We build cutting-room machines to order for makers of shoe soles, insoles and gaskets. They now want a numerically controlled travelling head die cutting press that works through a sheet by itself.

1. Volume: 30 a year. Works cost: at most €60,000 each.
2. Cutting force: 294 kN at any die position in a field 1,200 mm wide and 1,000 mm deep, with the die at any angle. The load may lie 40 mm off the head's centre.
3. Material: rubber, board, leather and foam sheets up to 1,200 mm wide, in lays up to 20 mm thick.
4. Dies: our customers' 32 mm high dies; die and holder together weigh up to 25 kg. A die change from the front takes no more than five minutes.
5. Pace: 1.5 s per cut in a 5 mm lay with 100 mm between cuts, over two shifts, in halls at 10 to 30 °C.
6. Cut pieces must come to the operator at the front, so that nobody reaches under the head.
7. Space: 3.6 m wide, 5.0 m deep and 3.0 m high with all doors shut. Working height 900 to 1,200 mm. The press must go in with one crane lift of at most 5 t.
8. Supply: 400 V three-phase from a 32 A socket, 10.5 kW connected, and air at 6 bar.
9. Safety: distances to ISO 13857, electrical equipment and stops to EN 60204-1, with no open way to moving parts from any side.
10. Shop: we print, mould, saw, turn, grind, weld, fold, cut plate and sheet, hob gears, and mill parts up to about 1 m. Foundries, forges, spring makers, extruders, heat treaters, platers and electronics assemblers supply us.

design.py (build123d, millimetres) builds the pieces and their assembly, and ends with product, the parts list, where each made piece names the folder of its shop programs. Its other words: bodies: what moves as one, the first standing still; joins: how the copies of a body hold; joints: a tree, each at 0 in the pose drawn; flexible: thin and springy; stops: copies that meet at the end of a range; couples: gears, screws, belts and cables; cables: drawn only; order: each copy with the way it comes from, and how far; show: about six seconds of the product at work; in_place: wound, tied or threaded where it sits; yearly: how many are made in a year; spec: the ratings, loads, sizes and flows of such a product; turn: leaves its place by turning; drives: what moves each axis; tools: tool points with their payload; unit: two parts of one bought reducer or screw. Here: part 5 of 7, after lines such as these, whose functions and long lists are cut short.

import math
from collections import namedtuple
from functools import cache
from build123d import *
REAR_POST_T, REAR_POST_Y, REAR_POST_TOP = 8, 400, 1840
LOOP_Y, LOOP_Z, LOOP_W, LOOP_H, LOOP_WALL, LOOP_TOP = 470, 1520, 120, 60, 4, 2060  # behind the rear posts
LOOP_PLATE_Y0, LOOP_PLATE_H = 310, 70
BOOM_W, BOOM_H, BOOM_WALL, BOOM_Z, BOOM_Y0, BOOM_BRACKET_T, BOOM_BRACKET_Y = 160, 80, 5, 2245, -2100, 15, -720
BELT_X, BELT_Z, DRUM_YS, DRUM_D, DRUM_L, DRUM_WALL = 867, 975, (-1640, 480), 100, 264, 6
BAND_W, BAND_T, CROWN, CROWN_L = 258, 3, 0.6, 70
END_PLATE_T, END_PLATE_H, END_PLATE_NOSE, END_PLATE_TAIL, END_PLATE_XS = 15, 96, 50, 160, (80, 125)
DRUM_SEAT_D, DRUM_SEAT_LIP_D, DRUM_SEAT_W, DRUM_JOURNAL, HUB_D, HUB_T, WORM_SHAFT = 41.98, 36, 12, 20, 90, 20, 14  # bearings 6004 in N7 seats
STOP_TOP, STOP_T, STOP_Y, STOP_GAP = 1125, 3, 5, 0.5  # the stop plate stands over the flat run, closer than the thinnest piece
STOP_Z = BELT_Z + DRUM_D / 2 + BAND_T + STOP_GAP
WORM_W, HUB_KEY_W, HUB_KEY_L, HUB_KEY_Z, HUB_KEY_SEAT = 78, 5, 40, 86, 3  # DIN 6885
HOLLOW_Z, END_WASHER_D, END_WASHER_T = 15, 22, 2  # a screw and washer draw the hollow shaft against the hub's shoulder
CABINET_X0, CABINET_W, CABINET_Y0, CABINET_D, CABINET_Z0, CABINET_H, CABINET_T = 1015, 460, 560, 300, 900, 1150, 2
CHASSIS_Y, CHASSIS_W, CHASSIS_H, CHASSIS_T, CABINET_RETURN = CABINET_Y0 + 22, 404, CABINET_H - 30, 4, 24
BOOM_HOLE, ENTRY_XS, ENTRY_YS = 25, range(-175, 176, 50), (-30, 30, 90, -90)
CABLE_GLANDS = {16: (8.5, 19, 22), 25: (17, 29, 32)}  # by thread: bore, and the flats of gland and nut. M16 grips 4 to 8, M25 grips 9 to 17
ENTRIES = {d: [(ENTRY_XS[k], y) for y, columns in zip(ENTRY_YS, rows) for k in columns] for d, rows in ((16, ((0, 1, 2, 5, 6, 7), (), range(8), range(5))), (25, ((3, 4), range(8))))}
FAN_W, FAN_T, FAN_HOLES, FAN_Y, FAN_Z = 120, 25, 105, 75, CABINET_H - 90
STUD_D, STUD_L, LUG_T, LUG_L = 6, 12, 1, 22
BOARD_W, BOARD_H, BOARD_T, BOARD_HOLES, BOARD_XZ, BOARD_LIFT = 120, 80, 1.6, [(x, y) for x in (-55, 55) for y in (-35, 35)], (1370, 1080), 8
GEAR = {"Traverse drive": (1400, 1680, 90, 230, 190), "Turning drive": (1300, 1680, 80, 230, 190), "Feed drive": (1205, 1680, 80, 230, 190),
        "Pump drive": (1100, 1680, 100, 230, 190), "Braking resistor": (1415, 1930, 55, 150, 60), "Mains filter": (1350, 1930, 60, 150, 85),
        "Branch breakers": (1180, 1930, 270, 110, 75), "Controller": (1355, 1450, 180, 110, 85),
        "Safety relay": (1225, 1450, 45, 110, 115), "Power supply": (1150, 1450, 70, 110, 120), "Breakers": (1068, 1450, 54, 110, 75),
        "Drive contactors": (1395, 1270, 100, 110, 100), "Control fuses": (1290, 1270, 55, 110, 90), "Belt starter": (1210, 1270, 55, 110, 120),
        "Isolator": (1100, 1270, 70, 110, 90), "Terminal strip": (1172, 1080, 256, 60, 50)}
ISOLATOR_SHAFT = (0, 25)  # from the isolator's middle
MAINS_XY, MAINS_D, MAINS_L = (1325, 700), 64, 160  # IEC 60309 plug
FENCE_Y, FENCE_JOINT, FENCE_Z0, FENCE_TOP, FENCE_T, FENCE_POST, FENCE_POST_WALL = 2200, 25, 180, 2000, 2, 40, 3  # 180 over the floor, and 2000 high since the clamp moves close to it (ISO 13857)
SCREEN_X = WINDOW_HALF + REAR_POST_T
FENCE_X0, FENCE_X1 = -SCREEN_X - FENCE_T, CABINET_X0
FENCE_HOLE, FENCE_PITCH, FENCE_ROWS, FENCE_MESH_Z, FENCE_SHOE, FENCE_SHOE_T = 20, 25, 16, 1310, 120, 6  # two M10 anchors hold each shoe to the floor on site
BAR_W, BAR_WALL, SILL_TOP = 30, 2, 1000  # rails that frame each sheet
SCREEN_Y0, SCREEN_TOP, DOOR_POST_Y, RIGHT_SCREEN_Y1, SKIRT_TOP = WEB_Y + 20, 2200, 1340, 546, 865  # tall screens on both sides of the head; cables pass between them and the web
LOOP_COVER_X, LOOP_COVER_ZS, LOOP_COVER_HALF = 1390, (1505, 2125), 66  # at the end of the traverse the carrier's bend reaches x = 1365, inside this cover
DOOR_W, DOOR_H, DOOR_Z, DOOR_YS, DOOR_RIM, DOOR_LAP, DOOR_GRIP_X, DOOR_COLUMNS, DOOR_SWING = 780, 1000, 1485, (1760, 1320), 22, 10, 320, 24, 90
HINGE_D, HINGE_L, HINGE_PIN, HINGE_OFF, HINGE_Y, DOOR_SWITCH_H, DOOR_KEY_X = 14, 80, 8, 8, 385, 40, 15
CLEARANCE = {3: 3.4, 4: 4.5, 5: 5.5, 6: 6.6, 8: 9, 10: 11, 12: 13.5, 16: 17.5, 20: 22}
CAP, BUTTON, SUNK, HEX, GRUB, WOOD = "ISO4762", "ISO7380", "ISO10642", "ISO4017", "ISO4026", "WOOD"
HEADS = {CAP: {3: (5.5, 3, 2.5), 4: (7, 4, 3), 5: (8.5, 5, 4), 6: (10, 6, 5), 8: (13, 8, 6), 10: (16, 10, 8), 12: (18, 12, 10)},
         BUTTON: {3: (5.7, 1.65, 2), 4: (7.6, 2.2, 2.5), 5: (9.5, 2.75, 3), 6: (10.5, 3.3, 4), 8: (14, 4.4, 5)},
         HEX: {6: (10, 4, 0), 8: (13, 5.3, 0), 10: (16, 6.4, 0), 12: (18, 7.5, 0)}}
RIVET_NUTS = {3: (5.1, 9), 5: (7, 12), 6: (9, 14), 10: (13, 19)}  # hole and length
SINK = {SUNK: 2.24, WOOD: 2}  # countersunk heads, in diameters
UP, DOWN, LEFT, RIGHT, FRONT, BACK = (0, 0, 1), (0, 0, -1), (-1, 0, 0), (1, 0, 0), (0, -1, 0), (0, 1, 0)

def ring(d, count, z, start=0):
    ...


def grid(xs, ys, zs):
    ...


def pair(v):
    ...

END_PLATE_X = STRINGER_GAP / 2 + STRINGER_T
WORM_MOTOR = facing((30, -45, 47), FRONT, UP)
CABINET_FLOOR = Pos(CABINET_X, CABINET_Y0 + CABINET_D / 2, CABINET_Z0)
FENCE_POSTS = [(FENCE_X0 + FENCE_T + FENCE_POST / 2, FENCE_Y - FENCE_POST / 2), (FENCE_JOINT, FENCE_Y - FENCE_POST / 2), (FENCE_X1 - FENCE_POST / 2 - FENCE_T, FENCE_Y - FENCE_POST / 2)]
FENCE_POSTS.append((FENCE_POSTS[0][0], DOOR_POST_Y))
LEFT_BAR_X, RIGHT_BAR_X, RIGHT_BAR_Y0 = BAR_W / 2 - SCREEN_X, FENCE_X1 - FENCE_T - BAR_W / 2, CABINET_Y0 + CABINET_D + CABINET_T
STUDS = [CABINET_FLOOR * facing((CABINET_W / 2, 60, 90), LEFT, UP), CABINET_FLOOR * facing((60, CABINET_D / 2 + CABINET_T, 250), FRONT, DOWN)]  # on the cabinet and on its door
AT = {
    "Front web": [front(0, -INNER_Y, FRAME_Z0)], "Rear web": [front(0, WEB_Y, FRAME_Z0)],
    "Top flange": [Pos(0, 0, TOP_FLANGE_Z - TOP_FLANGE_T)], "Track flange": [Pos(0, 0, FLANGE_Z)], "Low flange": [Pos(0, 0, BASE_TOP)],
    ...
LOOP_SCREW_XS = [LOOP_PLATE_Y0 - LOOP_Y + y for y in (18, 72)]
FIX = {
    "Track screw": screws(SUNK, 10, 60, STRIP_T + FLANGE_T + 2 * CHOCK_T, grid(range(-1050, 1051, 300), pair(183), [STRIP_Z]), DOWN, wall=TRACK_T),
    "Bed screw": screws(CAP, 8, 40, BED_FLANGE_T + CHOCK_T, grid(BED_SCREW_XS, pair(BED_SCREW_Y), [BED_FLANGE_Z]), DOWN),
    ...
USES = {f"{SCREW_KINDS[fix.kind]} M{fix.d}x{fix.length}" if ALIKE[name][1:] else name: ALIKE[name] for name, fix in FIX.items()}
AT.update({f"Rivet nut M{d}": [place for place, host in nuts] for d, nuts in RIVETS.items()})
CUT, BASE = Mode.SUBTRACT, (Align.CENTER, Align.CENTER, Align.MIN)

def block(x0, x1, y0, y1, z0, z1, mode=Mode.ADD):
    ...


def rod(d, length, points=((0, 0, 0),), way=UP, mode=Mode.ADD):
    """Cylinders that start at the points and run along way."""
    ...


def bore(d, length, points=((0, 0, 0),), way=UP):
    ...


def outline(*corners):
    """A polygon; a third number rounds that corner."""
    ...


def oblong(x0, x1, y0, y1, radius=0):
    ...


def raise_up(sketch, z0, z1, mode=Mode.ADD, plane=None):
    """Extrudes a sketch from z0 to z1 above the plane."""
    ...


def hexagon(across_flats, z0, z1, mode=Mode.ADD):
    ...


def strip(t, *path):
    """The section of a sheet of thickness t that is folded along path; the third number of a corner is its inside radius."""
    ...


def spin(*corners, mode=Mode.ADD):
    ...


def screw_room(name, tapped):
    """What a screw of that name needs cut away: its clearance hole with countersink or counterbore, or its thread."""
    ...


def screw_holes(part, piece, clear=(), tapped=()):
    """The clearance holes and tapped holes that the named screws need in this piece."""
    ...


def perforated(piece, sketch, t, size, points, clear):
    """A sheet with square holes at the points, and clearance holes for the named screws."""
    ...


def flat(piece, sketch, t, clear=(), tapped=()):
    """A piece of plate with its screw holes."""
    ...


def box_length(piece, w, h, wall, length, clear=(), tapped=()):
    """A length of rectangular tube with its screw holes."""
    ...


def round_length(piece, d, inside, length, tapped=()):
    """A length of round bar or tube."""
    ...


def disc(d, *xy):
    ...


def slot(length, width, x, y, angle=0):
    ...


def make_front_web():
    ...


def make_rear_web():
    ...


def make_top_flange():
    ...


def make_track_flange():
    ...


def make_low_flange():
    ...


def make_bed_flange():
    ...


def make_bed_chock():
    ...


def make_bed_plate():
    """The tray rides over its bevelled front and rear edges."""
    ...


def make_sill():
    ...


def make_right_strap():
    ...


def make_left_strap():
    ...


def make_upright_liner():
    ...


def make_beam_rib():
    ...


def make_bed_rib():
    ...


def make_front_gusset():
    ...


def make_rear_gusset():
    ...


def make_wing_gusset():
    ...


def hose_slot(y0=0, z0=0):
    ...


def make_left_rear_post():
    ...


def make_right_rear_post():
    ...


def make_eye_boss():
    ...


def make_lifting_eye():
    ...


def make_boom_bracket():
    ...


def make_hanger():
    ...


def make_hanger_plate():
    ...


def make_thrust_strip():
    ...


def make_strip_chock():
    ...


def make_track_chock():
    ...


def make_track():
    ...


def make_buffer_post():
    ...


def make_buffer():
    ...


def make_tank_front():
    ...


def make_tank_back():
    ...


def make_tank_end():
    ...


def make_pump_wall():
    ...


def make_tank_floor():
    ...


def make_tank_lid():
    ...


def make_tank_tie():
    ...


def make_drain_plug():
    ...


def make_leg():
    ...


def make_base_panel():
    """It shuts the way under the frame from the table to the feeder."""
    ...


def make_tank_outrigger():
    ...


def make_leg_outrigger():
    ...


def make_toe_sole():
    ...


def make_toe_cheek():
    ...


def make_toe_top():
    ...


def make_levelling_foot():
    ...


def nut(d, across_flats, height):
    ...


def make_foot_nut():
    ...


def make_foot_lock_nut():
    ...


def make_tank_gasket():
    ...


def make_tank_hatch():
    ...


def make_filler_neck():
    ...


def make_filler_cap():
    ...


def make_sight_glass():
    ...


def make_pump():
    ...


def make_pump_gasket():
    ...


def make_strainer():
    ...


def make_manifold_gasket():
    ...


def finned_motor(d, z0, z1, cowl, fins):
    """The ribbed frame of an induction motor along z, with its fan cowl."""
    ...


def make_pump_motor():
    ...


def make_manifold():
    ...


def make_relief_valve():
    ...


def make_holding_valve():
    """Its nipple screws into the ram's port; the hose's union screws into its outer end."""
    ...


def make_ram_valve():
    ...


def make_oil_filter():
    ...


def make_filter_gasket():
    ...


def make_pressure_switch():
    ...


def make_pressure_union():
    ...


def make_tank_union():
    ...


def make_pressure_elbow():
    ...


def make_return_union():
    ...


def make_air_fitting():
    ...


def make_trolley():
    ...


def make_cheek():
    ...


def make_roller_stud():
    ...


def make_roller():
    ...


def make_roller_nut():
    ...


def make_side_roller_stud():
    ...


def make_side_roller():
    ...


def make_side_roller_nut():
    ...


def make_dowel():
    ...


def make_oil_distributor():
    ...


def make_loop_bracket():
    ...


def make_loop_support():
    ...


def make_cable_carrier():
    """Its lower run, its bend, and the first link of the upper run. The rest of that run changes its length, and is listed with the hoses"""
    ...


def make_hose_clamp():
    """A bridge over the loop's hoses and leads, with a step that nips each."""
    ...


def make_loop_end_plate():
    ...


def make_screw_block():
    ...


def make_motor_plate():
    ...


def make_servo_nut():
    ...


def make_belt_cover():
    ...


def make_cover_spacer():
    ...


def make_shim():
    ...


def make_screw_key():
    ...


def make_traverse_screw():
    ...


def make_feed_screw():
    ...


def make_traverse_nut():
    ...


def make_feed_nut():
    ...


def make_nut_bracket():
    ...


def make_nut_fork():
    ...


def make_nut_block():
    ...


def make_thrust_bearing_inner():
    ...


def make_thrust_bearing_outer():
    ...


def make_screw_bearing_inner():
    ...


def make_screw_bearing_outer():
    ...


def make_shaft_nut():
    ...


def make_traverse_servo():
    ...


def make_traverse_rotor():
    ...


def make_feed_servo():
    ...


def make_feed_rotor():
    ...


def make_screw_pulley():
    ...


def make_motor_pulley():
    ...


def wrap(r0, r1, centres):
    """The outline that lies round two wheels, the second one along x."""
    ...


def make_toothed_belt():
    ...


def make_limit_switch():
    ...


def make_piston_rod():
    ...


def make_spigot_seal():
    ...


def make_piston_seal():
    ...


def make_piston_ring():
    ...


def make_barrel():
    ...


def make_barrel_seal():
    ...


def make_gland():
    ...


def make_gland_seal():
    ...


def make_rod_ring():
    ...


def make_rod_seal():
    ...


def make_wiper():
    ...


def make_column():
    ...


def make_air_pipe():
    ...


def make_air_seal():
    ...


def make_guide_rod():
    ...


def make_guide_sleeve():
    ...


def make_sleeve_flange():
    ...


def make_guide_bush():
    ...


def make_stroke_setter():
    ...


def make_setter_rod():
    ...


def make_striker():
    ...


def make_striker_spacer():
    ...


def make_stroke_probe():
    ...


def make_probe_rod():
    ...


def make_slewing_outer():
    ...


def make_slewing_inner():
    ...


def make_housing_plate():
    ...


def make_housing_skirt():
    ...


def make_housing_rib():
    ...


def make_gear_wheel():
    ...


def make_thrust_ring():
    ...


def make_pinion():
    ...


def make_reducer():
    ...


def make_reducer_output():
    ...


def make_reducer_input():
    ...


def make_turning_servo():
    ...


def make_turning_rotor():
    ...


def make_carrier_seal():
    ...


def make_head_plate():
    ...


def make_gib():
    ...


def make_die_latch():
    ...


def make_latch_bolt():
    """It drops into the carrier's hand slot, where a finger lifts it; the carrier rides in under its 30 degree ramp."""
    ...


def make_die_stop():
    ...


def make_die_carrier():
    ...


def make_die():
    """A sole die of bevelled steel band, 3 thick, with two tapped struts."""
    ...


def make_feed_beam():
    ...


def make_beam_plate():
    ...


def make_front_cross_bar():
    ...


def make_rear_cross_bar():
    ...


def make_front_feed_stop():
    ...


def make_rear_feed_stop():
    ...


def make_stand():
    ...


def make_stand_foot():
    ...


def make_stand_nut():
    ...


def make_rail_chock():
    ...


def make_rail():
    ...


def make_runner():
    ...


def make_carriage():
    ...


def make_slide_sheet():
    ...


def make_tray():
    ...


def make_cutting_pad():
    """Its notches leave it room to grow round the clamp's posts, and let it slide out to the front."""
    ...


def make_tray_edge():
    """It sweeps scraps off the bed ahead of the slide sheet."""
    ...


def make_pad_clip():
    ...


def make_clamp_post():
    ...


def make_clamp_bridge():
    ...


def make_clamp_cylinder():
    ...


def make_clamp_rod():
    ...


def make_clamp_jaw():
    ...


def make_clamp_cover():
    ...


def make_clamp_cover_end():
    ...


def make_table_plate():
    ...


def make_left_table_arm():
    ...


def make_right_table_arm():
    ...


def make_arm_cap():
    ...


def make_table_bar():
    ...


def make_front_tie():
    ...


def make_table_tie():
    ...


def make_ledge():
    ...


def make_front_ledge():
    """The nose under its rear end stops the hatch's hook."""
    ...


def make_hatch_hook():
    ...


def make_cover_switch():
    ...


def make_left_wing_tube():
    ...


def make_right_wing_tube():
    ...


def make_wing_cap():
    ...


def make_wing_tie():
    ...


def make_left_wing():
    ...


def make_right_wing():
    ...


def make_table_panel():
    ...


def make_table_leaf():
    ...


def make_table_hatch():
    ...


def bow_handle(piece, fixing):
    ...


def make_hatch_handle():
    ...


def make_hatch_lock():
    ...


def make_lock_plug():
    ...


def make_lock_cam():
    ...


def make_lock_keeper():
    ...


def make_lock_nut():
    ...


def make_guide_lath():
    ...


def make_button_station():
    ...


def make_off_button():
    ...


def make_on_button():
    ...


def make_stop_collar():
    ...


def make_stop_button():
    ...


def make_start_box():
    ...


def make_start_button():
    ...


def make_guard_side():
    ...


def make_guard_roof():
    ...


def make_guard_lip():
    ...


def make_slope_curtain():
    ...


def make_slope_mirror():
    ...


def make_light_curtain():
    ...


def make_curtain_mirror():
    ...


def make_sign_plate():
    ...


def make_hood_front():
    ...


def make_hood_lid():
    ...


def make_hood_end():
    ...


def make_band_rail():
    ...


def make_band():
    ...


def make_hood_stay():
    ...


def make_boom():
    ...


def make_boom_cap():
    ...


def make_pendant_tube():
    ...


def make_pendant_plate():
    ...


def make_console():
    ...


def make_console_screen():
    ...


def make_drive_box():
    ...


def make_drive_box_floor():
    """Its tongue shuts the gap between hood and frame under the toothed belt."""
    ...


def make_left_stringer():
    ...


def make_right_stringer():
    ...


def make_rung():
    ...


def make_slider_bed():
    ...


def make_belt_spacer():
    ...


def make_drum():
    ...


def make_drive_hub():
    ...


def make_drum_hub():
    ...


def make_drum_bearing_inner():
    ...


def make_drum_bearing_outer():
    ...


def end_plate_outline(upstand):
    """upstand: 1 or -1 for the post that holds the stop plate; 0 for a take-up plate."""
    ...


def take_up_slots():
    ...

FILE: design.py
def end_plate(piece, upstand, clear, tapped=()):
    with BuildPart() as p:
        raise_up(end_plate_outline(upstand) if upstand else end_plate_outline(0) - take_up_slots(), 0, END_PLATE_T)
        spin((0, 0), (DRUM_SEAT_D + 1, 0), (DRUM_SEAT_D, 0.5), (DRUM_SEAT_D, DRUM_SEAT_W), (DRUM_SEAT_LIP_D, DRUM_SEAT_W), (DRUM_SEAT_LIP_D, END_PLATE_T), (0, END_PLATE_T), mode=CUT)
        if clear:
            screw_holes(p, piece, clear, tapped)
    return p.part


def make_drive_plate():
    return end_plate("Drive plate", 1, ["End plate screw", "Worm box screw"], ["Stop plate screw"])


def make_nose_plate():
    return end_plate("Nose plate", -1, ["End plate screw"], ["Stop plate screw"])


def make_take_up_plate():
    return end_plate("Take-up plate", 0, [])


def make_take_up_lug():
    return flat("Take-up lug", oblong(-END_PLATE_T / 2, END_PLATE_T / 2, -20, 20), 15, tapped=["Take-up screw"])


def make_side_belt():
    r, centres = DRUM_D / 2, DRUM_YS[1] - DRUM_YS[0]
    return flat("Side belt", wrap(r + BAND_T, r + BAND_T, centres) - wrap(r, r, centres), BAND_W)


def make_stop_plate():
    half = END_PLATE_X + END_PLATE_T
    return flat("Stop plate", oblong(-half, half, 0, STOP_TOP - STOP_Z, 2), STOP_T, ["Stop plate screw"])


def make_worm_box():
    with BuildPart() as p:
        raise_up(oblong(-29, 29, -29, 29, 3), 0, 15)
        raise_up(outline((-36, -36, 24), (10, -36), (10, -45), (52, -45), (52, 36, 10), (-36, 36, 24)), 15, WORM_W)
        for z in range(20, 75, 10):
            raise_up(oblong(-40, 55, -40, 40, 26), z, z + 3)
        with Locations(WORM_MOTOR):
            Cylinder(44, 12, align=BASE)
        bore(25.1, WORM_W)
        screw_holes(p, "Worm box", tapped=["Worm box screw"])
    return p.part


def make_belt_motor():
    with BuildPart() as p:
        spin((0, 12), (90, 12), (90, 24), (112, 30), (112, 40), (0, 40))
        finned_motor(123, 40, 150, 50, 24)
        raise_up(oblong(48, 100, -36, 36, 5), 44, 116)
        rod(24, 8, [(74, -36, 96)], FRONT)
    return p.part


def make_worm_output():
    with BuildPart() as p:
        spin((WORM_SHAFT, HOLLOW_Z), (25, HOLLOW_Z), (25, WORM_W), (WORM_SHAFT, WORM_W))
        block(*pair(HUB_KEY_W / 2), 0, WORM_SHAFT / 2 + 2.3, HOLLOW_Z, WORM_W, CUT)
    return p.part


def make_hub_washer():
    return round_length("Hub washer", END_WASHER_D, 5.3, END_WASHER_T)


def make_hub_key():
    return flat("Hub key", slot(HUB_KEY_L, HUB_KEY_W, 0, 0, 90), HUB_KEY_W)


# ---- Cabinet and fence
def make_cabinet():
    w, d, r = (CABINET_W - CABINET_T) / 2, (CABINET_D - CABINET_T) / 2, CABINET_T
    lip = CABINET_W / 2 - CABINET_RETURN
    section = strip(CABINET_T, (-lip, d), (-w, d, r), (-w, -d, r), (w, -d, r), (w, d, r), (lip, d))
    with BuildPart() as p:
        raise_up(section, 0, CABINET_H)
        for z in range(-42, 43, 12):  # outlet of the fan
            raise_up(slot(84, 7, FAN_Y, FAN_Z + z), w - CABINET_T, w + CABINET_T, CUT, Plane.YZ)
        bore(STUD_D, CABINET_T, [tuple((CABINET_FLOOR.inverse() * STUDS[0]).position)], LEFT)
        screw_holes(p, "Cabinet", ["Cabinet screw", "Spacer screw", "Fan screw"], ["Door screw", "Fence cabinet screw"])
    return p.part


def cabinet_end():
    return oblong(CABINET_T - CABINET_W / 2, CABINET_W / 2 - CABINET_T, CABINET_T - CABINET_D / 2, CABINET_D / 2 - CABINET_T, CABINET_T)


def make_cabinet_floor():
    return flat("Cabinet floor", cabinet_end() - [disc(d + 0.5, *spots) for d, spots in ENTRIES.items()], CABINET_T)


def make_cabinet_roof():
    return flat("Cabinet roof", cabinet_end(), CABINET_T)


def make_cabinet_door():
    vents = [slot(100, 6, x, y - CABINET_H / 2 + 14 * k) for x in (-120, 0, 120) for y in (35, 125) for k in range(6)]  # inlet
    handle, stud = (tuple((AT["Cabinet door"][0].inverse() * place).position)[:2] for place in (HANDLE, STUDS[1]))
    return flat("Cabinet door", oblong(*pair(CABINET_W / 2), *pair(CABINET_H / 2), 4) - vents - disc(20.5, handle) - disc(STUD_D, stud), CABINET_T, ["Door screw"])


def make_chassis():
    return flat("Chassis", oblong(-CHASSIS_W / 2, CHASSIS_W / 2, -CHASSIS_H / 2, CHASSIS_H / 2, 3), CHASSIS_T, ["Chassis screw"], ["Switchgear screw", "Board screw"])


def make_chassis_spacer():
    return round_length("Chassis spacer", 16, 6, CHASSIS_Y - CABINET_Y0 - CABINET_T)


def cable_gland(d):
    with BuildPart() as p:
        inside, flats = CABLE_GLANDS[d][:2]
        hexagon(flats, -6, 0)
        spin((inside, -flats), (flats - 1, -flats, 3), (flats - 1, -6), (d, -6), (d, 9), (inside, 9))
        bore(inside, 6, way=DOWN)
    return p.part


def make_cable_gland_m16():
    return cable_gland(16)


def make_cable_gland_m25():
    return cable_gland(25)


def make_gland_nut_m16():
    return nut(16, CABLE_GLANDS[16][2], 6)


def make_gland_nut_m25():
    return nut(25, CABLE_GLANDS[25][2], 6)


def make_cabinet_fan():
    with BuildPart() as p:
        raise_up(oblong(*pair(FAN_W / 2), *pair(FAN_W / 2), 5) - disc(FAN_W - 4), 0, FAN_T)
        rod(44, FAN_T)
        with PolarLocations(40, 4):
            Box(39, 5, 4, align=BASE)
        screw_holes(p, "Cabinet fan", tapped=["Fan screw"])
    return p.part


def make_earth_stud():
    with BuildPart() as p:
        spin((0, 0), (STUD_D, 0), (STUD_D, STUD_L, 0.6), (0, STUD_L))
    return p.part


def make_earth_lug():
    with BuildPart() as p:
        raise_up(disc(12) + oblong(0, LUG_L, -3, 3) - disc(6.4), 0, LUG_T)
        block(LUG_L - 10, LUG_L, -3, 3, 0, 6)
    return p.part


def make_earth_nut():
    return nut(STUD_D, 10, 5.2)


def make_boom_grommet():
    with BuildPart() as p:  # pushed in from below: its tapered lip snaps behind the wall
        spin((17, -3), (BOOM_HOLE + 5, -3, 1), (BOOM_HOLE + 5, 0), (BOOM_HOLE, 0), (BOOM_HOLE, BOOM_WALL), (BOOM_HOLE + 1.6, BOOM_WALL), (BOOM_HOLE - 2, BOOM_WALL + 3), (17, BOOM_WALL + 3))
    return p.part


def make_isolator_handle():
    with BuildPart() as p:
        raise_up(oblong(-33, 33, -33, 33, 6), 0, 8)
        rod(44, 16)
        raise_up(slot(62, 14, 0, 0, 90), 16, 36)
        rod(20, 16, way=DOWN)
        bore(8.2, 18, [(0, 0, -16)])
    return p.part


def make_handle_nut():
    return nut(20, 30, 10)


def make_valve_board():
    return flat("Valve board", oblong(-BOARD_W / 2, BOARD_W / 2, -BOARD_H / 2, BOARD_H / 2) - disc(3.2, *BOARD_HOLES), BOARD_T)


def make_board_spacer():
    return round_length("Board spacer", 6, 3.2, BOARD_LIFT)


def switchgear(piece):
    """A unit for the chassis, with a lug at top and bottom and a raised block on its face."""
    with BuildPart() as p:
        _, _, w, h, d = GEAR[piece]
        raise_up(oblong(-w / 2, w / 2, -h / 2, h / 2, 2), 0, d - 12)
        block(4 - w / 2, w / 2 - 4, 20 - h / 2, h / 2 - 20, d - 12, d)
        block(-10, 10, -h / 2 - 13, h / 2 + 13, 0, 3)
        if piece == "Isolator":
            rod(8, CABINET_Y0 + CABINET_D - CHASSIS_Y - CHASSIS_T, [(*ISOLATOR_SHAFT, 0)])  # to the handle on the door
        screw_holes(p, piece, ["Switchgear screw"])
    return p.part


def make_traverse_drive():
    return switchgear("Traverse drive")


def make_turning_drive():
    return switchgear("Turning drive")


def make_feed_drive():
    return switchgear("Feed drive")


def make_braking_resistor():
    return switchgear("Braking resistor")


def make_mains_filter():
    return switchgear("Mains filter")


def make_controller():
    return switchgear("Controller")


def make_safety_relay():
    return switchgear("Safety relay")


def make_power_supply():
    return switchgear("Power supply")


def make_breakers():
    return switchgear("Breakers")


def make_drive_contactors():
    return switchgear("Drive contactors")


def make_pump_drive():
    return switchgear("Pump drive")


def make_branch_breakers():
    return switchgear("Branch breakers")


def make_control_fuses():
    return switchgear("Control fuses")


def make_belt_starter():
    return switchgear("Belt starter")


def make_isolator():
    return switchgear("Isolator")


def make_terminal_strip():
    return switchgear("Terminal strip")


def make_mains_plug():
    with BuildPart() as p:
        spin((0, 0), (30, 0), (MAINS_D - 8, 60), (MAINS_D, 60), (MAINS_D, MAINS_L - 45), (57, MAINS_L - 45), (57, MAINS_L), (0, MAINS_L))
        bore(51, 40, [(0, 0, MAINS_L)], DOWN)
        rod(6, 38, ring(30, 5, MAINS_L - 40))
    return p.part

def make_air_unit():
    with BuildPart() as p:
        raise_up(oblong(-35, 35, -110, 110, 5), 0, 5)
        block(-30, 30, -10, 85, 5, 70)  # valve island
        rod(44, 75, [(0, -10, 38)], FRONT)  # filter and regulator
        rod(40, 12, [(0, 10, 70)])
        rod(12, 45, [(0, -25, 38)], RIGHT)  # plug for the shop's air line
        screw_holes(p, "Air unit", ["Service screw"])
    return p.part


def make_lubricator():
    with BuildPart() as p:
        raise_up(oblong(-35, 35, -110, 110, 5), 0, 5)
        block(-45, 45, 30, 85, 5, 100)
        rod(86, 115, [(0, 30, 53)], FRONT)
        screw_holes(p, "Lubricator", ["Service screw"])
    return p.part


def fence_post(piece, *fixings):
    return box_length(piece, FENCE_POST, FENCE_POST, FENCE_POST_WALL, FENCE_TOP - FENCE_SHOE_T, tapped=fixings)


def make_left_fence_post():
    return fence_post("Left fence post", "Rear fence screw", "Left fence screw")


def make_middle_fence_post():
    return fence_post("Middle fence post", "Rear fence screw")


def make_right_fence_post():
    return fence_post("Right fence post", "Rear fence screw", "Right fence screw")


def make_door_post():
    return box_length("Door post", FENCE_POST, FENCE_POST, FENCE_POST_WALL, SCREEN_TOP - FENCE_SHOE_T, tapped=["Left fence screw", "Screen post screw"])


def make_fence_shoe():
    half = FENCE_SHOE / 2
    return flat("Fence shoe", oblong(-half, half, -half, half, 10) - disc(CLEARANCE[10], (-42, -42), (42, 42)), FENCE_SHOE_T)


def fence(piece, sketch, mesh_from, columns, *fixings):
    spots = [(mesh_from + FENCE_PITCH * k, FENCE_MESH_Z - FENCE_Z0 + FENCE_PITCH * (j - (FENCE_ROWS - 1) / 2)) for k in range(columns) for j in range(FENCE_ROWS)]
    return perforated(piece, sketch, FENCE_T, FENCE_HOLE, spots, fixings)


FENCE_H = FENCE_TOP - FENCE_Z0


def make_left_rear_fence():
    return fence("Left rear fence", oblong(0, FENCE_JOINT - FENCE_X0 - 1, 0, FENCE_H), 390, 32, "Rear fence screw")


def make_right_rear_fence():
    return fence("Right rear fence", oblong(1, FENCE_X1 - FENCE_JOINT, 0, FENCE_H), 75, 24, "Rear fence screw")


def doorway(k):
    return oblong(*[DOOR_YS[k] + y for y in pair(DOOR_W / 2 - DOOR_LAP)], SILL_TOP, FENCE_TOP - BAR_W, 5)


def make_left_fence():
    return flat("Left fence", oblong(DOOR_POST_Y + 1, FENCE_Y, FENCE_Z0, FENCE_TOP) - doorway(0), FENCE_T, ["Left fence screw"])


def make_right_fence():
    sketch = oblong(CABINET_Y0 + CABINET_D - 60, FENCE_Y, FENCE_Z0, FENCE_TOP) - doorway(1)
    return flat("Right fence", sketch, FENCE_T, ["Right fence screw", "Fence cabinet screw"], ["Screen foot screw"])


def loop_screw_ways():
    """Room for the tips of the screws that hold the loop support."""
    return disc(CLEARANCE[8], *[(LOOP_Y + y, LOOP_Z - LOOP_PLATE_H / 2) for y in LOOP_SCREW_XS])


def make_left_screen():
    sketch = oblong(SCREEN_Y0, DOOR_POST_Y - 1, FENCE_Z0, SCREEN_TOP) - hose_slot() - loop_screw_ways()
    return flat("Left screen", sketch, FENCE_T, ["Fence frame screw", "Screen post screw"])


def make_right_screen():
    """It shuts the way between post and cabinet, and folds round under the cabinet to the right fence."""
    with BuildPart() as p:
        x, y, fence_x = SCREEN_X + FENCE_T / 2, RIGHT_BAR_Y0 + FENCE_T, FENCE_X1 + FENCE_T / 2
        raise_up(strip(FENCE_T, (x, SCREEN_Y0), (x, y, FENCE_T), (fence_x, y, FENCE_T), (fence_x, y + 42)), FENCE_Z0, SKIRT_TOP)
        upper = outline((SCREEN_Y0, SKIRT_TOP), (RIGHT_SCREEN_Y1, SKIRT_TOP), (RIGHT_SCREEN_Y1, SCREEN_TOP), (SCREEN_Y0 + 60, SCREEN_TOP), (SCREEN_Y0 + 60, 2040), (SCREEN_Y0, 2040))
        loop_way = oblong(*[LOOP_Y + y for y in pair(LOOP_W / 2 + 2)], LOOP_Z, LOOP_COVER_ZS[1] - 10, 3)
        raise_up(upper - loop_way - loop_screw_ways(), SCREEN_X, SCREEN_X + FENCE_T, plane=Plane.YZ)
        for row in ENTRY_YS[:2]:  # cable ways
            raise_up(slot(300, 20, CABINET_Y0 + CABINET_D / 2 + row, SKIRT_TOP, 90), SCREEN_X, SCREEN_X + FENCE_T, CUT, Plane.YZ)
        screw_holes(p, "Right screen", ["Right screen screw", "Screen foot screw"])
    return p.part


LOOP_COVER_L = LOOP_COVER_X - SCREEN_X - FENCE_T


def make_loop_cover():
    x, low, high = LOOP_COVER_L - FENCE_T / 2, LOOP_COVER_ZS[0] + FENCE_T / 2, LOOP_COVER_ZS[1] - FENCE_T / 2
    return flat("Loop cover", strip(FENCE_T, (0, low), (x, low, FENCE_T), (x, high, FENCE_T), (0, high)), 2 * LOOP_COVER_HALF)


def make_loop_cover_side():
    low, high = LOOP_COVER_ZS
    return flat("Loop cover side", outline((0, low), (LOOP_COVER_L, low, 2 * FENCE_T), (LOOP_COVER_L, high, 2 * FENCE_T), (0, high)), FENCE_T)


def fence_rail(piece, start, end, tapped=()):
    return box_length(piece, BAR_W, BAR_W, BAR_WALL, end - start - 2, tapped=tapped)


def make_short_rail():
    return fence_rail("Short rail", REAR_POST_Y, DOOR_POST_Y - FENCE_POST / 2)


def make_rear_rail():
    return fence_rail("Rear rail", FENCE_POSTS[0][0] + FENCE_POST / 2, FENCE_JOINT - FENCE_POST / 2)


def door_rail(piece, start):
    """Each has the holes for the door switch; they serve in the top one."""
    with BuildPart() as p:
        add(fence_rail(piece, start, FENCE_Y - FENCE_POST))
        seats = [AT[piece][-1].inverse() * seat for seat in FIX["Door switch screw"].seats]
        add([seat * screw_room("Door switch screw", True) for seat in seats if abs(seat.position.X) < BAR_W], mode=CUT)
    return p.part


def make_left_rail():
    return door_rail("Left rail", DOOR_POST_Y + FENCE_POST / 2)


def make_right_rail():
    return door_rail("Right rail", RIGHT_BAR_Y0)


def make_door_jamb():
    return box_length("Door jamb", BAR_W, BAR_W, BAR_WALL, FENCE_TOP - BAR_W - SILL_TOP)


def make_guard_door():
    """A perforated pan; turned over, it fits the other side."""
    with BuildPart() as p:
        w, h, mid, relief = DOOR_W / 2, DOOR_H / 2, FENCE_T / 2, 2 * FENCE_T + 1
        raise_up(strip(FENCE_T, (mid - w, DOOR_RIM), (mid - w, mid, FENCE_T), (w - mid, mid, FENCE_T), (w - mid, DOOR_RIM)), relief - h, h - relief, plane=Plane.XZ)
        raise_up(strip(FENCE_T, (mid - h, DOOR_RIM), (mid - h, mid, FENCE_T), (h - mid, mid, FENCE_T), (h - mid, DOOR_RIM)), relief - w, w - relief, plane=Plane.YZ)
        bore(CLEARANCE[4], FENCE_T, grid([DOOR_GRIP_X + x for x in pair(DOOR_KEY_X)], pair(FENCE_TOP - BAR_W - DOOR_SWITCH_H / 2 - DOOR_Z), [0]))
        screw_holes(p, "Guard door", ["Door handle screw"])
        with Locations((-45, 0, 0)):
            with GridLocations(FENCE_PITCH, FENCE_PITCH, DOOR_COLUMNS, FENCE_ROWS):
                Box(FENCE_HOLE, FENCE_HOLE, 3 * FENCE_T, mode=CUT)
    return p.part


def make_hinge_base():
    with BuildPart() as p:
        rod(HINGE_PIN, HINGE_L, [(0, -HINGE_L / 2, 0)], BACK)
        for y in (-HINGE_L / 2, HINGE_L / 4):
            rod(HINGE_D, HINGE_L / 4, [(0, y, 0)], BACK)
            block(*pair(HINGE_D / 2), y, y + HINGE_L / 4, -HINGE_OFF, 0)
    return p.part


def make_hinge_leaf():
    """Its heel meets the fence when the door stands square."""
    with BuildPart() as p:
        half = HINGE_L / 4 - 0.1
        rod(HINGE_D, 2 * half, [(0, -half, 0)], BACK)
        block(*pair(HINGE_OFF), -half, half, 0, 20)
        bore(HINGE_PIN + 0.1, 2 * half, [(0, -half, 0)], BACK)
    return p.part


def make_door_handle():
    return bow_handle("Door handle", "Door handle screw")


def make_door_switch():
    with BuildPart() as p:
        raise_up(oblong(-34, -6, -45, 45, 3), -DOOR_SWITCH_H, 0)
        block(-26, -6, -11, 11, -DOOR_SWITCH_H / 2 - 2, -DOOR_SWITCH_H / 2 + 2, CUT)
        screw_holes(p, "Door switch", ["Door switch screw"])
    return p.part


def make_door_key():
    with BuildPart() as p:
        mid = -DOOR_SWITCH_H / 2
        block(-5, 0, -22, 22, mid - 8, mid + 8)
        block(-24, -5, -8, 8, mid - 1, mid + 1)
        screw_holes(p, "Door key", tapped=["Door key screw"])
    return p.part


# ---- Screws and rivet nuts
def rivet_nut(d):
    """The flush head, and the fold that setting raises behind the wall, are left out"""
    with BuildPart() as p:
        outside, length = RIVET_NUTS[d]
        spin((d, 0), (outside, 0), (outside, -length, 0.4), (d, -length))
    return p.part


def make_rivet_nut_m3():
    return rivet_nut(3)


def make_rivet_nut_m5():
    return rivet_nut(5)


def make_rivet_nut_m6():
    return rivet_nut(6)


def make_rivet_nut_m10():
    return rivet_nut(10)


def make_screw(name):
    return screw(*FIX[USES[name][0]][:3])


@cache
def screw(kind, d, length):
    with BuildPart() as p:
        tip = [(0, -length), (d, -length, min(0.6, 0.12 * d))]
        if kind == GRUB:
            spin(*tip, (d, 0), (0, 0))
            hexagon(d / 2, -d / 2, 0, CUT)
        elif kind == SUNK:
            spin(*tip, (d, (d - SINK[kind] * d) / 2), (SINK[kind] * d, 0), (0, 0))
            hexagon(round(0.62 * d), -0.44 * d, 0, CUT)
        elif kind == WOOD:
            spin((0, -length), (0.3, -length), (d, 1.2 * d - length), (d, -d / 2), (SINK[kind] * d, 0), (0, 0))
            with PolarLocations(0, 2, angular_range=180):
                Box(d, 0.2 * d, 0.7 * d, mode=CUT)
        else:
            size, height, key = HEADS[kind][d]
            if kind == HEX:
                spin(*tip, (d, 0), (0, 0))
                hexagon(size, 0, height)
            else:
                crown = [(size, height, height / 10)] if kind == CAP else [(size, 0.15 * height), (0.85 * size, 0.5 * height), (0.45 * size + 0.5, height)]
                spin(*tip, (d, 0), (size, 0), *crown, (0, height))
                hexagon(key, 0.45 * height, height, CUT)
    return p.part


def placed(name, piece):
    return [place * piece for place in ([seat for use in USES[name] for seat in FIX[use].seats] if name in USES else AT[name])]


if __name__ == "__main__":
    assembly = Compound(children=[
        AT["Front web"][0] * make_front_web(),  # Front web-1
        AT["Rear web"][0] * make_rear_web(),  # Rear web-1
        AT["Top flange"][0] * make_top_flange(),  # Top flange-1
        AT["Track flange"][0] * make_track_flange(),  # Track flange-1
        AT["Low flange"][0] * make_low_flange(),  # Low flange-1
        AT["Bed flange"][0] * make_bed_flange(),  # Bed flange-1
        AT["Bed chock"][0] * make_bed_chock(),  # Bed chock-1
        AT["Bed plate"][0] * make_bed_plate(),  # Bed plate-1
        AT["Sill"][0] * make_sill(),  # Sill-1
        AT["Right strap"][0] * make_right_strap(),  # Right strap-1
        AT["Left strap"][0] * make_left_strap(),  # Left strap-1
        *placed("Upright liner", make_upright_liner()),  # Upright liner
        *placed("Beam rib", make_beam_rib()),  # Beam rib
        *placed("Bed rib", make_bed_rib()),  # Bed rib
        *placed("Front gusset", make_front_gusset()),  # Front gusset
        *placed("Rear gusset", make_rear_gusset()),  # Rear gusset
        AT["Wing gusset"][0] * make_wing_gusset(),  # Wing gusset-1
        AT["Left rear post"][0] * make_left_rear_post(),  # Left rear post-1
        AT["Right rear post"][0] * make_right_rear_post(),  # Right rear post-1
        AT["Eye boss"][0] * make_eye_boss(),  # Eye boss-1
        AT["Lifting eye"][0] * make_lifting_eye(),  # Lifting eye-1
        AT["Boom bracket"][0] * make_boom_bracket(),  # Boom bracket-1
        *placed("Hanger", make_hanger()),  # Hanger
        *placed("Hanger plate", make_hanger_plate()),  # Hanger plate
        *placed("Thrust strip", make_thrust_strip()),  # Thrust strip
        *placed("Track", make_track()),  # Track
        *placed("Strip chock", make_strip_chock()),  # Strip chock
        *placed("Track chock", make_track_chock()),  # Track chock
        *placed("Buffer post", make_buffer_post()),  # Buffer post
        *placed("Buffer", make_buffer()),  # Buffer
        AT["Tank front"][0] * make_tank_front(),  # Tank front-1
        AT["Tank back"][0] * make_tank_back(),  # Tank back-1
        AT["Tank end"][0] * make_tank_end(),  # Tank end-1
        AT["Pump wall"][0] * make_pump_wall(),  # Pump wall-1
        AT["Tank floor"][0] * make_tank_floor(),  # Tank floor-1
        AT["Tank lid"][0] * make_tank_lid(),  # Tank lid-1
        AT["Tank tie"][0] * make_tank_tie(),  # Tank tie-1
        AT["Drain plug"][0] * make_drain_plug(),  # Drain plug-1
        AT["Pump gasket"][0] * make_pump_gasket(),  # Pump gasket-1
        AT["Strainer"][0] * make_strainer(),  # Strainer-1
        AT["Manifold gasket"][0] * make_manifold_gasket(),  # Manifold gasket-1
        AT["Leg"][0] * make_leg(),  # Leg-1
        AT["Base panel"][0] * make_base_panel(),  # Base panel-1
        *placed("Tank outrigger", make_tank_outrigger()),  # Tank outrigger
        *placed("Leg outrigger", make_leg_outrigger()),  # Leg outrigger
        *placed("Toe sole", make_toe_sole()),  # Toe sole
        *placed("Toe cheek", make_toe_cheek()),  # Toe cheek
        *placed("Toe top", make_toe_top()),  # Toe top
        *placed("Levelling foot", make_levelling_foot()),  # Levelling foot
        *placed("Foot nut", make_foot_nut()),  # Foot nut
        *placed("Foot lock nut", make_foot_lock_nut()),  # Foot lock nut
        AT["Tank gasket"][0] * make_tank_gasket(),  # Tank gasket-1
        AT["Tank hatch"][0] * make_tank_hatch(),  # Tank hatch-1
        AT["Filler neck"][0] * make_filler_neck(),  # Filler neck-1
        AT["Filler cap"][0] * make_filler_cap(),  # Filler cap-1
        AT["Sight glass"][0] * make_sight_glass(),  # Sight glass-1
        AT["Pump"][0] * make_pump(),  # Pump-1
        AT["Pump motor"][0] * make_pump_motor(),  # Pump motor-1
        AT["Manifold"][0] * make_manifold(),  # Manifold-1
        AT["Relief valve"][0] * make_relief_valve(),  # Relief valve-1
        AT["Holding valve"][0] * make_holding_valve(),  # Holding valve-1
        AT["Ram valve"][0] * make_ram_valve(),  # Ram valve-1
        AT["Oil filter"][0] * make_oil_filter(),  # Oil filter-1
        AT["Filter gasket"][0] * make_filter_gasket(),  # Filter gasket-1
        AT["Pressure switch"][0] * make_pressure_switch(),  # Pressure switch-1
        *placed("Pressure union", make_pressure_union()),  # Pressure union
        *placed("Return union", make_return_union()),  # Return union
        *placed("Tank union", make_tank_union()),  # Tank union
        AT["Pressure elbow"][0] * make_pressure_elbow(),  # Pressure elbow-1
        AT["Trolley"][0] * make_trolley(),  # Trolley-1
        *placed("Cheek", make_cheek()),  # Cheek
        *placed("Roller stud", make_roller_stud()),  # Roller stud
        *placed("Roller", make_roller()),  # Roller
        *placed("Roller nut", make_roller_nut()),  # Roller nut
        *placed("Side roller stud", make_side_roller_stud()),  # Side roller stud
        *placed("Side roller", make_side_roller()),  # Side roller
        *placed("Side roller nut", make_side_roller_nut()),  # Side roller nut
        *placed("Dowel", make_dowel()),  # Dowel
        AT["Oil distributor"][0] * make_oil_distributor(),  # Oil distributor-1
        AT["Loop bracket"][0] * make_loop_bracket(),  # Loop bracket-1
        AT["Loop support"][0] * make_loop_support(),  # Loop support-1
        AT["Cable carrier"][0] * make_cable_carrier(),  # Cable carrier-1
        *placed("Loop end plate", make_loop_end_plate()),  # Loop end plate
        *placed("Hose clamp", make_hose_clamp()),  # Hose clamp
        *placed("Screw block", make_screw_block()),  # Screw block
        *placed("Motor plate", make_motor_plate()),  # Motor plate
        AT["Traverse screw"][0] * make_traverse_screw(),  # Traverse screw-1
        AT["Traverse nut"][0] * make_traverse_nut(),  # Traverse nut-1
        AT["Nut bracket"][0] * make_nut_bracket(),  # Nut bracket-1
        AT["Nut fork"][0] * make_nut_fork(),  # Nut fork-1
        AT["Feed screw"][0] * make_feed_screw(),  # Feed screw-1
        AT["Feed nut"][0] * make_feed_nut(),  # Feed nut-1
        AT["Nut block"][0] * make_nut_block(),  # Nut block-1
        *placed("Thrust bearing inner", make_thrust_bearing_inner()),  # Thrust bearing inner
        *placed("Thrust bearing outer", make_thrust_bearing_outer()),  # Thrust bearing outer
        *placed("Screw bearing inner", make_screw_bearing_inner()),  # Screw bearing inner
        *placed("Screw bearing outer", make_screw_bearing_outer()),  # Screw bearing outer
        *placed("Shaft nut", make_shaft_nut()),  # Shaft nut
        *placed("Shim", make_shim()),  # Shim
        *placed("Servo nut", make_servo_nut()),  # Servo nut
        AT["Belt cover"][0] * make_belt_cover(),  # Belt cover-1
        *placed("Cover spacer", make_cover_spacer()),  # Cover spacer
        AT["Traverse servo"][0] * make_traverse_servo(),  # Traverse servo-1
        AT["Traverse rotor"][0] * make_traverse_rotor(),  # Traverse rotor-1
        AT["Feed servo"][0] * make_feed_servo(),  # Feed servo-1
        AT["Feed rotor"][0] * make_feed_rotor(),  # Feed rotor-1
        *placed("Screw key", make_screw_key()),  # Screw key
        *placed("Screw pulley", make_screw_pulley()),  # Screw pulley
        *placed("Motor pulley", make_motor_pulley()),  # Motor pulley
        *placed("Toothed belt", make_toothed_belt()),  # Toothed belt
        *placed("Limit switch", make_limit_switch()),  # Limit switch
        AT["Piston rod"][0] * make_piston_rod(),  # Piston rod-1
        AT["Spigot seal"][0] * make_spigot_seal(),  # Spigot seal-1
        AT["Piston seal"][0] * make_piston_seal(),  # Piston seal-1
        AT["Piston ring"][0] * make_piston_ring(),  # Piston ring-1
        AT["Barrel"][0] * make_barrel(),  # Barrel-1
        AT["Barrel seal"][0] * make_barrel_seal(),  # Barrel seal-1
        AT["Gland"][0] * make_gland(),  # Gland-1
        AT["Gland seal"][0] * make_gland_seal(),  # Gland seal-1
        AT["Rod ring"][0] * make_rod_ring(),  # Rod ring-1
        AT["Rod seal"][0] * make_rod_seal(),  # Rod seal-1
        AT["Wiper"][0] * make_wiper(),  # Wiper-1
        AT["Column"][0] * make_column(),  # Column-1
        AT["Air pipe"][0] * make_air_pipe(),  # Air pipe-1
        AT["Air seal"][0] * make_air_seal(),  # Air seal-1
        AT["Air fitting"][0] * make_air_fitting(),  # Air fitting-1
        AT["Guide rod"][0] * make_guide_rod(),  # Guide rod-1
        AT["Guide sleeve"][0] * make_guide_sleeve(),  # Guide sleeve-1
        AT["Sleeve flange"][0] * make_sleeve_flange(),  # Sleeve flange-1
        AT["Guide bush"][0] * make_guide_bush(),  # Guide bush-1
        AT["Stroke setter"][0] * make_stroke_setter(),  # Stroke setter-1
        AT["Setter rod"][0] * make_setter_rod(),  # Setter rod-1
        AT["Striker"][0] * make_striker(),  # Striker-1
        AT["Striker spacer"][0] * make_striker_spacer(),  # Striker spacer-1
        AT["Stroke probe"][0] * make_stroke_probe(),  # Stroke probe-1
        AT["Probe rod"][0] * make_probe_rod(),  # Probe rod-1
        AT["Slewing outer"][0] * make_slewing_outer(),  # Slewing outer-1
        AT["Slewing inner"][0] * make_slewing_inner(),  # Slewing inner-1
        AT["Housing plate"][0] * make_housing_plate(),  # Housing plate-1
        AT["Housing skirt"][0] * make_housing_skirt(),  # Housing skirt-1
        AT["Housing rib"][0] * make_housing_rib(),  # Housing rib-1
        AT["Gear wheel"][0] * make_gear_wheel(),  # Gear wheel-1
        AT["Pinion"][0] * make_pinion(),  # Pinion-1
        AT["Thrust ring"][0] * make_thrust_ring(),  # Thrust ring-1
        AT["Reducer"][0] * make_reducer(),  # Reducer-1
        AT["Reducer output"][0] * make_reducer_output(),  # Reducer output-1
        AT["Reducer input"][0] * make_reducer_input(),  # Reducer input-1
        AT["Turning servo"][0] * make_turning_servo(),  # Turning servo-1
        AT["Turning rotor"][0] * make_turning_rotor(),  # Turning rotor-1
        AT["Head plate"][0] * make_head_plate(),  # Head plate-1
        AT["Carrier seal"][0] * make_carrier_seal(),  # Carrier seal-1
        *placed("Gib", make_gib()),  # Gib
        AT["Die latch"][0] * make_die_latch(),  # Die latch-1
        AT["Latch bolt"][0] * make_latch_bolt(),  # Latch bolt-1
        AT["Die stop"][0] * make_die_stop(),  # Die stop-1
        *placed("Die carrier", make_die_carrier()),  # Die carrier
        *placed("Die", make_die()),  # Die
        *placed("Feed beam", make_feed_beam()),  # Feed beam
        *placed("Beam plate", make_beam_plate()),  # Beam plate
        AT["Front cross bar"][0] * make_front_cross_bar(),  # Front cross bar-1
        AT["Rear cross bar"][0] * make_rear_cross_bar(),  # Rear cross bar-1
        AT["Front feed stop"][0] * make_front_feed_stop(),  # Front feed stop-1
        AT["Rear feed stop"][0] * make_rear_feed_stop(),  # Rear feed stop-1
        *placed("Stand", make_stand()),  # Stand
        *placed("Stand foot", make_stand_foot()),  # Stand foot
        *placed("Stand nut", make_stand_nut()),  # Stand nut
        *placed("Rail", make_rail()),  # Rail
        *placed("Rail chock", make_rail_chock()),  # Rail chock
        *placed("Runner", make_runner()),  # Runner
        AT["Carriage"][0] * make_carriage(),  # Carriage-1
        AT["Tray"][0] * make_tray(),  # Tray-1
        AT["Slide sheet"][0] * make_slide_sheet(),  # Slide sheet-1
        AT["Cutting pad"][0] * make_cutting_pad(),  # Cutting pad-1
        AT["Tray edge"][0] * make_tray_edge(),  # Tray edge-1
        AT["Pad clip"][0] * make_pad_clip(),  # Pad clip-1
        *placed("Clamp post", make_clamp_post()),  # Clamp post
        AT["Clamp bridge"][0] * make_clamp_bridge(),  # Clamp bridge-1
        *placed("Clamp cylinder", make_clamp_cylinder()),  # Clamp cylinder
        *placed("Clamp rod", make_clamp_rod()),  # Clamp rod
        AT["Clamp jaw"][0] * make_clamp_jaw(),  # Clamp jaw-1
        *placed("Clamp cover", make_clamp_cover()),  # Clamp cover
        *placed("Clamp cover end", make_clamp_cover_end()),  # Clamp cover end
        AT["Table plate"][0] * make_table_plate(),  # Table plate-1
        AT["Left table arm"][0] * make_left_table_arm(),  # Left table arm-1
        AT["Right table arm"][0] * make_right_table_arm(),  # Right table arm-1
        *placed("Arm cap", make_arm_cap()),  # Arm cap
        *placed("Table bar", make_table_bar()),  # Table bar
        *placed("Front tie", make_front_tie()),  # Front tie
        *placed("Table tie", make_table_tie()),  # Table tie
        *placed("Ledge", make_ledge()),  # Ledge
        *placed("Front ledge", make_front_ledge()),  # Front ledge
        *placed("Cover switch", make_cover_switch()),  # Cover switch
        AT["Left wing tube"][0] * make_left_wing_tube(),  # Left wing tube-1
        AT["Right wing tube"][0] * make_right_wing_tube(),  # Right wing tube-1
        *placed("Wing cap", make_wing_cap()),  # Wing cap
        AT["Wing tie"][0] * make_wing_tie(),  # Wing tie-1
        AT["Left wing"][0] * make_left_wing(),  # Left wing-1
        AT["Right wing"][0] * make_right_wing(),  # Right wing-1
        *placed("Table panel", make_table_panel()),  # Table panel
        *placed("Table leaf", make_table_leaf()),  # Table leaf
        AT["Table hatch"][0] * make_table_hatch(),  # Table hatch-1
        *placed("Hatch hook", make_hatch_hook()),  # Hatch hook
        AT["Hatch handle"][0] * make_hatch_handle(),  # Hatch handle-1
        AT["Hatch lock"][0] * make_hatch_lock(),  # Hatch lock-1
        AT["Lock nut"][0] * make_lock_nut(),  # Lock nut-1
        AT["Lock plug"][0] * make_lock_plug(),  # Lock plug-1
        AT["Lock cam"][0] * make_lock_cam(),  # Lock cam-1
        AT["Lock keeper"][0] * make_lock_keeper(),  # Lock keeper-1
        AT["Guide lath"][0] * make_guide_lath(),  # Guide lath-1
        AT["Button station"][0] * make_button_station(),  # Button station-1
        AT["Off button"][0] * make_off_button(),  # Off button-1
        AT["On button"][0] * make_on_button(),  # On button-1
        AT["Stop collar"][0] * make_stop_collar(),  # Stop collar-1
        AT["Stop button"][0] * make_stop_button(),  # Stop button-1
        AT["Start box"][0] * make_start_box(),  # Start box-1
        AT["Start button"][0] * make_start_button(),  # Start button-1
        *placed("Guard side", make_guard_side()),  # Guard side
        *placed("Guard roof", make_guard_roof()),  # Guard roof
        *placed("Guard lip", make_guard_lip()),  # Guard lip
        AT["Curtain mirror"][0] * make_curtain_mirror(),  # Curtain mirror-1
        AT["Light curtain"][0] * make_light_curtain(),  # Light curtain-1
        AT["Slope mirror"][0] * make_slope_mirror(),  # Slope mirror-1
        AT["Slope curtain"][0] * make_slope_curtain(),  # Slope curtain-1
        *placed("Sign plate", make_sign_plate()),  # Sign plate
        AT["Hood front"][0] * make_hood_front(),  # Hood front-1
        AT["Hood lid"][0] * make_hood_lid(),  # Hood lid-1
        AT["Hood end"][0] * make_hood_end(),  # Hood end-1
        AT["Band rail"][0] * make_band_rail(),  # Band rail-1
        AT["Band"][0] * make_band(),  # Band-1
        *placed("Hood stay", make_hood_stay()),  # Hood stay
        AT["Boom"][0] * make_boom(),  # Boom-1
        AT["Boom cap"][0] * make_boom_cap(),  # Boom cap-1
        AT["Boom grommet"][0] * make_boom_grommet(),  # Boom grommet-1
        AT["Pendant tube"][0] * make_pendant_tube(),  # Pendant tube-1
        AT["Pendant plate"][0] * make_pendant_plate(),  # Pendant plate-1
        AT["Console"][0] * make_console(),  # Console-1
        AT["Console screen"][0] * make_console_screen(),  # Console screen-1
        AT["Drive box"][0] * make_drive_box(),  # Drive box-1
        AT["Drive box floor"][0] * make_drive_box_floor(),  # Drive box floor-1
        AT["Left stringer"][0] * make_left_stringer(),  # Left stringer-1
        AT["Right stringer"][0] * make_right_stringer(),  # Right stringer-1
        *placed("Rung", make_rung()),  # Rung
        AT["Slider bed"][0] * make_slider_bed(),  # Slider bed-1
        *placed("Belt spacer", make_belt_spacer()),  # Belt spacer
        *placed("Drum", make_drum()),  # Drum
        AT["Drive hub"][0] * make_drive_hub(),  # Drive hub-1
        *placed("Drum hub", make_drum_hub()),  # Drum hub
        *placed("Drum bearing inner", make_drum_bearing_inner()),  # Drum bearing inner
        *placed("Drum bearing outer", make_drum_bearing_outer()),  # Drum bearing outer
        AT["Drive plate"][0] * make_drive_plate(),  # Drive plate-1
        AT["Nose plate"][0] * make_nose_plate(),  # Nose plate-1
        *placed("Take-up plate", make_take_up_plate()),  # Take-up plate
        *placed("Take-up lug", make_take_up_lug()),  # Take-up lug
        AT["Side belt"][0] * make_side_belt(),  # Side belt-1
        AT["Stop plate"][0] * make_stop_plate(),  # Stop plate-1
        AT["Worm box"][0] * make_worm_box(),  # Worm box-1
        AT["Belt motor"][0] * make_belt_motor(),  # Belt motor-1
        AT["Worm output"][0] * make_worm_output(),  # Worm output-1
        AT["Hub washer"][0] * make_hub_washer(),  # Hub washer-1
        AT["Hub key"][0] * make_hub_key(),  # Hub key-1
        AT["Cabinet"][0] * make_cabinet(),  # Cabinet-1
        AT["Cabinet floor"][0] * make_cabinet_floor(),  # Cabinet floor-1

        AT["Cabinet roof"][0] * make_cabinet_roof(),  # Cabinet roof-1
        AT["Cabinet door"][0] * make_cabinet_door(),  # Cabinet door-1
        AT["Chassis"][0] * make_chassis(),  # Chassis-1
        AT["Isolator handle"][0] * make_isolator_handle(),  # Isolator handle-1
        AT["Handle nut"][0] * make_handle_nut(),  # Handle nut-1
        *placed("Chassis spacer", make_chassis_spacer()),  # Chassis spacer
        *placed("Cable gland M16", make_cable_gland_m16()),  # Cable gland M16
        *placed("Gland nut M16", make_gland_nut_m16()),  # Gland nut M16
        *placed("Cable gland M25", make_cable_gland_m25()),  # Cable gland M25
        *placed("Gland nut M25", make_gland_nut_m25()),  # Gland nut M25
        AT["Cabinet fan"][0] * make_cabinet_fan(),  # Cabinet fan-1
        *placed("Earth stud", make_earth_stud()),  # Earth stud
        *placed("Earth lug", make_earth_lug()),  # Earth lug
        *placed("Earth nut", make_earth_nut()),  # Earth nut
        AT["Valve board"][0] * make_valve_board(),  # Valve board-1
        *placed("Board spacer", make_board_spacer()),  # Board spacer
        AT["Traverse drive"][0] * make_traverse_drive(),  # Traverse drive-1
        AT["Turning drive"][0] * make_turning_drive(),  # Turning drive-1
        AT["Feed drive"][0] * make_feed_drive(),  # Feed drive-1
        AT["Braking resistor"][0] * make_braking_resistor(),  # Braking resistor-1
        AT["Mains filter"][0] * make_mains_filter(),  # Mains filter-1
        AT["Controller"][0] * make_controller(),  # Controller-1
        AT["Safety relay"][0] * make_safety_relay(),  # Safety relay-1
        AT["Power supply"][0] * make_power_supply(),  # Power supply-1
        AT["Breakers"][0] * make_breakers(),  # Breakers-1
        AT["Drive contactors"][0] * make_drive_contactors(),  # Drive contactors-1
        AT["Pump drive"][0] * make_pump_drive(),  # Pump drive-1
        AT["Branch breakers"][0] * make_branch_breakers(),  # Branch breakers-1
        AT["Control fuses"][0] * make_control_fuses(),  # Control fuses-1
